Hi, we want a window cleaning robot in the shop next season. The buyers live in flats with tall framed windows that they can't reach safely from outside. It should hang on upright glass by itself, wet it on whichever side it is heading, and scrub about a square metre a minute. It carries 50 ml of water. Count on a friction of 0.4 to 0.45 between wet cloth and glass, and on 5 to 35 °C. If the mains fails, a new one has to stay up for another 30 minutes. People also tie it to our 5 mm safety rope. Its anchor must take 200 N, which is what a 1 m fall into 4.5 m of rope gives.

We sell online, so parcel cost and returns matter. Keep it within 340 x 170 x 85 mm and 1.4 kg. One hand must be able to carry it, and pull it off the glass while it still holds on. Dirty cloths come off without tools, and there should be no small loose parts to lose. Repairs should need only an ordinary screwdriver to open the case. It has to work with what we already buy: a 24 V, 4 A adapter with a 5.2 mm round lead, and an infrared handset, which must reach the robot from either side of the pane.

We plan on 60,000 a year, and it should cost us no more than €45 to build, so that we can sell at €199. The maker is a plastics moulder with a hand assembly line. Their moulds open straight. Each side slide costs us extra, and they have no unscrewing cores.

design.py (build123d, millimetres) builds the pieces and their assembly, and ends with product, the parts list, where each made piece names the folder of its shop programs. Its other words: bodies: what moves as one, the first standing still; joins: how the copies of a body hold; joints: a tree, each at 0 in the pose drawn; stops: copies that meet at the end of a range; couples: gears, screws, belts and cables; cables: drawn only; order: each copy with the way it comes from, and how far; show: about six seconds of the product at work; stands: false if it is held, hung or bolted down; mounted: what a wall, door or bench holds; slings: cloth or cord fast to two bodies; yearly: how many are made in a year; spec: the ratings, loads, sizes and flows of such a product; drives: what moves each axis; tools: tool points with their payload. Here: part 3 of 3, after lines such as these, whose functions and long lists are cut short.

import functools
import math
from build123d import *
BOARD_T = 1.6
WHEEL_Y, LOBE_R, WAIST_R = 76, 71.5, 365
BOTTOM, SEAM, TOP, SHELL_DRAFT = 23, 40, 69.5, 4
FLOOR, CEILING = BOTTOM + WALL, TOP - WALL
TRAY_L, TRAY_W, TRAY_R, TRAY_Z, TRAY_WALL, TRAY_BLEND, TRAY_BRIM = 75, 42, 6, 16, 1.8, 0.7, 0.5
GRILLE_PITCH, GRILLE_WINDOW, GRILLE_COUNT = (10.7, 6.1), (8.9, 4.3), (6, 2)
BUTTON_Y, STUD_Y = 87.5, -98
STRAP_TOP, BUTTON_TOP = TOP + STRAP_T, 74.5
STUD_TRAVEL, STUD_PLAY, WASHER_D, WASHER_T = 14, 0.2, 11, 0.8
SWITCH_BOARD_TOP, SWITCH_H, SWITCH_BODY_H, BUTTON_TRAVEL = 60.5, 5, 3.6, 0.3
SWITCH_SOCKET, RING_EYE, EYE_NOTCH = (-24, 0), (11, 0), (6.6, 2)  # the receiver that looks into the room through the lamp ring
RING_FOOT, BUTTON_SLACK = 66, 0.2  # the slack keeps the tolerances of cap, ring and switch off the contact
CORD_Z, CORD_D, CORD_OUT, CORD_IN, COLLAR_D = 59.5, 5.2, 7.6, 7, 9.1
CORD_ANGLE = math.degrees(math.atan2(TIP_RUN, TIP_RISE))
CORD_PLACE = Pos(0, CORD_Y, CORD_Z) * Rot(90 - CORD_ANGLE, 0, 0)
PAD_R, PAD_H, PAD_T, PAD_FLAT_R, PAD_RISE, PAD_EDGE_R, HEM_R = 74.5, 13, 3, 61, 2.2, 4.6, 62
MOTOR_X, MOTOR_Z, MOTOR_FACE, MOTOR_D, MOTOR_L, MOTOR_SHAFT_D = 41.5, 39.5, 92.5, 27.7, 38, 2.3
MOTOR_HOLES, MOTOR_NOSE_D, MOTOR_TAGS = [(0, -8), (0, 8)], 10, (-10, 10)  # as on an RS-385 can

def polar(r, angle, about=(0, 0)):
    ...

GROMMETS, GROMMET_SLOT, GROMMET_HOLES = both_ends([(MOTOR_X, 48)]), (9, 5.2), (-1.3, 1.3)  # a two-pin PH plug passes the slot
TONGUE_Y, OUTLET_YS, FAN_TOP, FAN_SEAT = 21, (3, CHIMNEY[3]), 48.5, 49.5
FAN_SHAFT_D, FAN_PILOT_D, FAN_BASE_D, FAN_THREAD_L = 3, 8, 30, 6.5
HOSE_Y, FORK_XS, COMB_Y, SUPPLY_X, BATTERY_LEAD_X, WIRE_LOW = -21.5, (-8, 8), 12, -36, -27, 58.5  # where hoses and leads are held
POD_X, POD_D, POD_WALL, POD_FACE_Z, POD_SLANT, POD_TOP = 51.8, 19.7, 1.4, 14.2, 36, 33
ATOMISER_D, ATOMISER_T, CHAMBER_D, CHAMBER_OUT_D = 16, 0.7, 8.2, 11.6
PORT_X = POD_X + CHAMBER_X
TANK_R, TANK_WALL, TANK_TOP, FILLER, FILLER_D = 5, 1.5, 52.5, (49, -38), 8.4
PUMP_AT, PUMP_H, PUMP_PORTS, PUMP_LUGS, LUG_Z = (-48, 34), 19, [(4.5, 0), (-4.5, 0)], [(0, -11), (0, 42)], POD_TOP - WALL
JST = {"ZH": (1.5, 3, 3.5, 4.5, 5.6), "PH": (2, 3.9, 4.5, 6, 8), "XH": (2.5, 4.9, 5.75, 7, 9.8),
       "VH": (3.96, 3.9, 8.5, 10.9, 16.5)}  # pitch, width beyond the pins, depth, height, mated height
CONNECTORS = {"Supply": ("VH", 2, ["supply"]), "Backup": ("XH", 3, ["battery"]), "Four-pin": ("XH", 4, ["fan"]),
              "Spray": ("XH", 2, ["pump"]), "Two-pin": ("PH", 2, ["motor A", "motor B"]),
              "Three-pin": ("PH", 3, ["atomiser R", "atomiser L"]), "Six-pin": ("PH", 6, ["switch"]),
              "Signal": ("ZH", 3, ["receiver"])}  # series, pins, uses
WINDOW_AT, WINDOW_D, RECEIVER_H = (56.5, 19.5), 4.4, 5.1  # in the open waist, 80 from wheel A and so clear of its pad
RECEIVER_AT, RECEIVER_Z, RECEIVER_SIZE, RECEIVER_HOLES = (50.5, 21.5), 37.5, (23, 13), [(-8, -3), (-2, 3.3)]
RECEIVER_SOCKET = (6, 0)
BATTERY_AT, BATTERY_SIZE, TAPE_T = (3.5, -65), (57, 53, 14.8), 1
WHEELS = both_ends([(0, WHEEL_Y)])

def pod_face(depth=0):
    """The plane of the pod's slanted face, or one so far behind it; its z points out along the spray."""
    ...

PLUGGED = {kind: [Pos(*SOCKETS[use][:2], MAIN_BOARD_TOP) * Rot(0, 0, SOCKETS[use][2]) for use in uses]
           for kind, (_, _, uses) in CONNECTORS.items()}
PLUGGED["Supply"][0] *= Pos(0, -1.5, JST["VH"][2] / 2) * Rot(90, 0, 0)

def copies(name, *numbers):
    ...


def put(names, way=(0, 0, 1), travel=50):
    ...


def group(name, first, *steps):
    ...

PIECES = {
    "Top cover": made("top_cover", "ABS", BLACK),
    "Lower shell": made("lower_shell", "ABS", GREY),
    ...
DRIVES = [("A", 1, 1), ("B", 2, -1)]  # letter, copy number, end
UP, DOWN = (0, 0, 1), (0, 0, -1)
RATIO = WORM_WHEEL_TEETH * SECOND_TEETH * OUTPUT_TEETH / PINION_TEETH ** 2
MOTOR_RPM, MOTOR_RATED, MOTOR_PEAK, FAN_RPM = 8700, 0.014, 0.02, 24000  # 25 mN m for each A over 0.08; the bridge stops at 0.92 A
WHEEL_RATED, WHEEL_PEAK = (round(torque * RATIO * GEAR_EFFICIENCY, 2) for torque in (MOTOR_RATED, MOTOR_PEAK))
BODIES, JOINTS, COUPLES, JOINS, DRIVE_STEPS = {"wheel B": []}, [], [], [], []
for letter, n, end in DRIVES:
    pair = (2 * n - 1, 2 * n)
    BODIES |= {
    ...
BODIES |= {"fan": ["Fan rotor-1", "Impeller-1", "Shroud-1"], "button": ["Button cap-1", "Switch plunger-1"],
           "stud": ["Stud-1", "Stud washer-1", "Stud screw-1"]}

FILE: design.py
JOINTS += [{"name": "fan", "type": "hinge", "on": "body", "moves": "fan", "at": [0, 0, FAN_TOP], "axis": list(DOWN)},
           {"name": "button", "type": "slide", "on": "body", "moves": "button", "at": [0, BUTTON_Y, TOP], "axis": list(DOWN),
            # The switch's dome returns it. In the slack above 0 the cap floats alone, without the plunger
            "range": [-BUTTON_SLACK, BUTTON_TRAVEL], "holds_by": "hand"},
           {"name": "stud", "type": "slide", "on": "body", "moves": "stud", "at": [0, STUD_Y, TOP], "axis": [0, 1, 0],
            "range": [0, STUD_TRAVEL], "holds_by": "hand"}]
JOINS += [["Impeller-1", "Fan rotor-1", "press"], ["Shroud-1", "Impeller-1", "weld"], ["Tank lid-1", "Tank-1", "weld"],
          ["Fill plug-1", "Tank-1", "press"], ["Vent patch-1", "Tank lid-1", "glue"],
          ["Receiver window-1", "Lower shell-1", "press"], ["Strap-1", "Strap backing-1", "glue"],
          ["Battery tape-1", "Duct cover-1", "glue"], ["Battery-1", "Battery tape-1", "glue"],
          ["Switch-1", "Switch board-1", "solder"], ["Pressure sensor-1", "Main board-1", "solder"],
          ["Cord relief-1", "Power lead-1", "overmould"], ["Cord relief-1", "Top cover-1", "snap"]]
JOINS += [[f"{name} hose-1", end, "press"] for name, ends in (
    ("Suction", ("Tank lid-1", "Pump-1")), ("Feed", ("Pump-1", "Nozzle lid-2")), ("Cross", ("Nozzle lid-2", "Nozzle lid-1")),
    ("Return", ("Nozzle lid-1", "Tank lid-1")), ("Pressure", ("Duct cover-1", "Pressure sensor-1"))) for end in ends]

HEADERS, PLUGS = ([f"{kind} {part}-{n + 1}" for kind, places in PLUGGED.items() for n in range(len(places))] for part in ("socket", "plug"))
# The plugs are held by the small friction detents of their series
JOINS += [[header, "Main board-1", "solder"] for header in HEADERS] + [[*pair, "press"] for pair in zip(PLUGS, HEADERS)]

CORD_WAY = (0, *(-v for v in polar(1, -CORD_ANGLE)))
ORDER = [
    {"put": ["Lower shell-1"]}, put("Vent tray-1", DOWN, 15), put(copies("Small screw", 1, 2)), put(copies("Lip ring", 1, 2), DOWN, 15),
    *DRIVE_STEPS, put("Rope pin-1"), put("Duct gasket-1"),
    put("Duct cover-1"), put(copies("Duct screw", *range(1, 7))), put(copies("Grommet", 1, 2), UP, 15),
    group("impeller", "Impeller-1", put("Shroud-1", DOWN, 15)),
    group("fan", "Fan housing-1", put(["Fan stator-1", "Fan rotor-1"], UP, 20), put(copies("Fan screw", 1, 2, 3), DOWN, 25),
          put("@impeller", DOWN, 20)),
    put("@fan"), put(copies("Housing screw", 1, 2, 3, 4)),
    *[put(copies(name, 1, 2)) for name in ("Nozzle pod", "Atomiser", "Nozzle seal", "Nozzle lid")], put(copies("Pod screw", 1, 2, 3, 4)),
    group("tank", "Tank-1", put("Tank lid-1"), put("Vent patch-1")), put("Neck seal-1"), put("@tank"), put("Fill plug-1", DOWN, 15),
    put("Pump-1"), put(copies("Small screw", 3, 4)),
    put("Receiver window-1"), put("Receiver board-1"), put(copies("Small screw", 5, 6)),
    group("main board", "Main board-1", put(["Pressure sensor-1", *HEADERS], UP, 15)),
    put("@main board"), put(copies("Small screw", 7, 8, 9, 10)),
    put("Battery tape-1"), put("Battery-1"), put(PLUGS[0], (0, -1, 0), 12), put(PLUGS[1:], UP, 20),
    *[put(f"{name} hose-1") for name in ("Cross", "Feed", "Return", "Suction", "Pressure")],
    group("lead", "Power lead-1", put("Cord relief-1", CORD_WAY, 20)),
    group("switch board", "Switch board-1", put(["Switch-1", "Switch plunger-1"], UP, 15)),
    group("strap", "Strap backing-1", put("Strap-1", UP, 15)),
    group("cover", "Top cover-1", put("@strap", UP, 15), put("Bezel-1", UP, 20), put("Stud-1", UP, 20),
          put("Stud washer-1", DOWN), put("Stud screw-1", DOWN),
          put("Lamp ring-1", DOWN), put("Button cap-1", DOWN), put("@switch board", DOWN), put(copies("Bezel screw", 1, 2, 3, 4), DOWN),
          put("@lead", [-v for v in CORD_WAY], 25)),
    put("@cover"), put(copies("Case screw", *range(1, 7)), DOWN, 35),
    put(copies("Wheel", 1, 2), DOWN, 20), put(copies("Ring seal", 1, 2), DOWN, 15), put(copies("Wheel screw", 1, 2), DOWN, 25),
    # Face and hem are sewn together first, and then stretched over the ring as one
    *[step for letter, n, _ in DRIVES for step in (
        group(f"pad {letter}", f"Pad ring-{n}", put(f"Pad-{n}", DOWN, 20), put(f"Pad hem-{n}", UP, 20)), put(f"@pad {letter}", DOWN, 20))]]


def placed(steps):
    """Every copy that some steps put in."""
    return [name for step in steps for name in step.get("put") or placed(step["steps"]) if name[0] != "@"]


BODIES["body"] = [name for name in placed(ORDER) if not any(name in moving for moving in BODIES.values())]


def wire(colour, d, corners):
    """One core along straight runs, with its corners rounded."""
    points = [Vector(corner) for corner in corners]
    ways = [(b - a).normalized() for a, b in zip(points, points[1:])]
    spots = [(points[0], ways[0])]
    for corner, before, after in zip(points[1:], ways, ways[1:]):
        reach = WIRE_BEND * d * math.tan(math.radians(before.get_angle(after)) / 2)
        spots += [(corner - before * reach, before), (corner + after * reach, after)]
    spots.append((points[-1], ways[-1]))
    kept = [spots[0], *[(at, way) for (last, _), (at, way) in zip(spots, spots[1:]) if (at - last).dot(way) > 0.3]]
    return {"d": d, "finish": f"{colour} rubber",
            "through": [["body", [round(v, 2) for v in at], [round(v, 3) for v in way]] for at, way in kept]}


def loom(use, colours, d, run, side, ends):
    """Cores that leave a plug of the main board, follow a run side by side, and part to their ends."""
    kind, (series, pins, uses) = next(item for item in CONNECTORS.items() if use in item[1][2])
    seat, (pitch, *_, mated), cores = PLUGGED[kind][uses.index(use)], JST[series], []
    spread = pitch * (pins - 1) / (len(ends) - 1)  # the atomisers' middle pins stay empty
    for colour, place, end in zip(colours.split(), across(len(ends), 1), ends):
        start = [(seat * Pos(place * spread, 0, mated + rise)).position for rise in (0, WIRE_BEND * d)]
        beside = [Vector(spot) + Vector(side) * place * (d + 0.1) for spot in run]
        cores.append(wire(colour, d, [*start, *beside, *end]))
    return cores


def motor_tags(end, high):
    """Down through the grommet, and out to the tags."""
    x, y, tag_y = end * MOTOR_X, end * GROMMETS[0][1], end * (MOTOR_FACE - MOTOR_L - 2)
    return [[(x + hole, y, z), (x + hole, y, MOTOR_Z), (x + tag, tag_y, MOTOR_Z)] for hole, tag, z in zip(GROMMET_HOLES, MOTOR_TAGS, high)]


def disc_run(end):
    """Down the outer side of a pod, to the upper edge of its disc."""
    edge = pod_face(POD_WALL + ATOMISER_T).location * Pos(0, ATOMISER_D / 2 - 0.1)
    x, z = end * (POD_X + edge.position.X), edge.position.Z
    return [[(x + side, 11, 43), (x + side, y, 43), (x, y, 38), (x, y, z)] for side, y in ((-0.45, 0.5), (0.45, -0.5))]


def across(count, pitch):
    return [pitch * (k - (count - 1) / 2) for k in range(count)]


ALONG_X, ALONG_Y, WIRE_HIGH, WIRE_BEND = (1, 0, 0), (0, 1, 0), 65.6, 3.1
# Rails. 24 V from a 4 A adapter: power lead (6 A), J1 (VH, 10 A), 6.3 A fuse, blocking diode, motor rail. From it a converter makes
#   5 V, 2 A (pump, atomisers, buzzer) and a regulator 3.3 V, 0.8 A (controller, gyro, vacuum sensor, receivers, lamps).
#   At work: fan 1.6 A, both wheels at rated torque 1.3 A, 5 V rail 0.2 A, in all 3.1 A. With fan and both bridges at their limits: 3.95 A.
# Backup. 14.8 V, 800 mAh on J2 (XH, 3 A). A charger fills it at 0.4 A to 16.6 V and ends by itself; the pack's thermistor stops it
#   outside 0 to 40 C, and the controller while the fan runs. The controller measures the pack, and won't start on a flat one.
#   Q5 latches on with the 5 V rail, so that the pack takes over through a diode, also through a reset or a short in the lead.
#   The fan then keeps 18,500 rpm down to 12.5 V: 47 N on the pane, four times the weight, for 18 W. With 1.3 W for the rest,
#   the pack's 11.2 Wh last 35 minutes.
# Wheel motors A and B: a DRV8870 each, limited to 0.92 A, J4 and J5 (PH, 2 A), through the grommets. They have no brake and no encoder.
# Fan: motor rail, speed and tacho on J3 (XH, 3 A). Its driver is in the motor and draws 1.9 A at most; the peak is for running up.
# Atomisers: Q1 and Q2 on J6 and J7. Pump: Q3 on J8. Button, lamps and the handset receiver for the room's side: J9.
#   Handset receiver for the pane's side: J10. Gyro and vacuum sensor: on the board.
# Stop: at a press on the button the controller halts both bridges and the spray. Only a long press stops the fan, which holds
#   the robot on the pane, and lets go of the pack.
CABLES = [
    *loom("supply", "red black", 1.5, [(SUPPLY_X, 22, WIRE_LOW), (SUPPLY_X, -96, WIRE_LOW), (-3, -117, 53.5)], ALONG_X,
          [[(CORD_PLACE * Pos(x, 0, -CORD_IN - z)).position for z in (4, 0)] for x in across(2, 1.8)]),
    *loom("battery", "red white black", 1.2, [(BATTERY_LEAD_X, 44, WIRE_HIGH), (BATTERY_LEAD_X, 30, WIRE_LOW),
                                              (BATTERY_LEAD_X, -14, WIRE_LOW), (-18, -29, 56.5)],
          ALONG_X, [[(x - 18, BATTERY_AT[1] + BATTERY_SIZE[1] / 2, 56.5)] for x in across(3, 1.3)]),
    *loom("fan", "red black yellow blue", 1.2, [(-13.6, 45, WIRE_HIGH), (0, 28, FAN_SEAT + 1.7)], ALONG_X,
          [[(x, FAN_BASE_D / 2 - 0.2, FAN_SEAT + 1.7)] for x in across(4, 1.3)]),
    *loom("motor A", "red black", 1.5, [(20, 46, 64.7)], (0.7, 0.7, 0), motor_tags(1, (61, 64))),
    *loom("motor B", "red black", 1.5, [(-48.6, 44, 64.7), (-48.6, 30, 60.5), (-48.6, -25, 60.5)], ALONG_X, motor_tags(-1, (60.5, 60.5))),
    *loom("atomiser R", "red black", 0.8, [(-1, 46, 62.5), (30, 22, WIRE_LOW), (48, 14, 48)], ALONG_X, disc_run(1)),
    *loom("atomiser L", "red black", 0.8, [(-57, 63, 62.5), (-57.5, 58, 47), (-58, 24, 47)], ALONG_X, disc_run(-1)),
    *loom("pump", "red black", 1, [(-56, 74.5, 65), (-57.5, 77, 46)], ALONG_Y,
          [[(PUMP_AT[0] - 7, 77, FLOOR + 15), (PUMP_AT[0] - 7, PUMP_AT[1] + 39, FLOOR + 15)],
           [(PUMP_AT[0] + 7, 78, 46), (PUMP_AT[0] + 7, 77, FLOOR + 15), (PUMP_AT[0] + 7, PUMP_AT[1] + 39, FLOOR + 15)]]),
    # A spare loop lets the cover be lifted far enough to unplug it
    *loom("switch", "black white blue red green orange", 0.8,
          [(-41, 99, 64.5), (-14, 118, 64.5), (-14, 118, 58.5), (-38, 104.5, 58.5)], (-0.6, 0.8, 0),
          [[(x, BUTTON_Y + y, SWITCH_BOARD_TOP + 2.5) for x in (-38 + y / 2, SWITCH_SOCKET[0] - 6)] for y in across(6, JST["PH"][0])]),
    *loom("receiver", "red white black", 0.8, [(8, 46, 60.2), (30, 36, 61), (WINDOW_AT[0] - 5, RECEIVER_AT[1] + 1.3, 54)], (0.7, 0.7, 0),
          [[(RECEIVER_AT[0] + RECEIVER_SOCKET[0] + x, RECEIVER_AT[1] + 1.3, RECEIVER_Z + BOARD_T + z) for z in (7, 3)] for x in across(3, 1)]),
]

product = {
    "name": "Two-disc window cleaning robot with double spray",
    "yearly": 60000,
    "pieces": PIECES,
    "bodies": BODIES,
    "joins": JOINS,
    "joints": JOINTS,
    "stops": [{"joint": "button", "at": -BUTTON_SLACK, "between": ["Button cap-1", "Lamp ring-1"]},
              {"joint": "button", "at": BUTTON_TRAVEL, "between": ["Switch plunger-1", "Switch-1"]},
              *[{"joint": "stud", "at": at, "between": ["Stud-1", "Top cover-1"]} for at in (0, STUD_TRAVEL)]],
    "slings": [[layer, "body", "stud"] for layer in ("Strap-1", "Strap backing-1")],
    "couples": COUPLES,
    "drives": [*[{"joint": f"wheel {letter}", "by": [f"Drive motor-{n}", f"Drive shaft-{n}"], "speed": round(6 * MOTOR_RPM / RATIO),
                  "rated": WHEEL_RATED, "peak": WHEEL_PEAK} for letter, n, _ in DRIVES],
               {"joint": "fan", "by": ["Fan stator-1", "Fan rotor-1"], "rated": 0.014, "peak": 0.03, "speed": 6 * FAN_RPM}],
    "tools": [{"on": "Tank-1", "at": [48, -63, SEAM], "payload_kg": 0.05}],
    "cables": CABLES,
    "order": ORDER,
    "stands": False, "mounted": ["Pad-2"],
    "show": [{"move": {"button": BUTTON_TRAVEL}, "seconds": 0.4}, {"move": {"button": 0}, "seconds": 0.3}, {"light": True, "seconds": 0.3},
             {"move": {"fan": 720, "wheel B": 25, "wheel A": 280}, "seconds": 1.4},
             {"move": {"fan": 2160, "wheel B": -25, "wheel A": -280}, "seconds": 2.8},
             {"move": {"fan": 2880, "wheel B": 0, "wheel A": 0}, "seconds": 1.4}],
    "spec": {"size": [2 * PAD_R, 2 * (WHEEL_Y + PAD_R), BUTTON_TOP], "volts": 24, "watts": 74,
             "loads": [{"on": "Rope pin-1", "newtons": 200, "way": [0, -1, 0]},  # a fall of 1 m into 4.5 m of rope
                       {"on": "Stud-1", "newtons": 77, "way": [0, 0.85, 0.53]},  # the strap, when the robot is pulled off against the suction
                       *[{"joint": f"wheel {letter}", "newton_metres": WHEEL_PEAK} for letter, _, _ in DRIVES]],
             "flows": [*[{"of": "air", "bar": 0.04, "in": [x + 20, y, PAD_T + 1],
                          "out": [GRILLE_PITCH[0] / 2, GRILLE_PITCH[1] / 2, TRAY_Z + 1]} for x, y in WHEELS],
                       *[{"of": "water", "bar": 0.2, "in": [*FILLER, FLOOR + 5], "out": [x, 0, POD_FACE_Z + 7]}
                         for x in (PORT_X, -PORT_X)]],
             "grams": 1200},
}
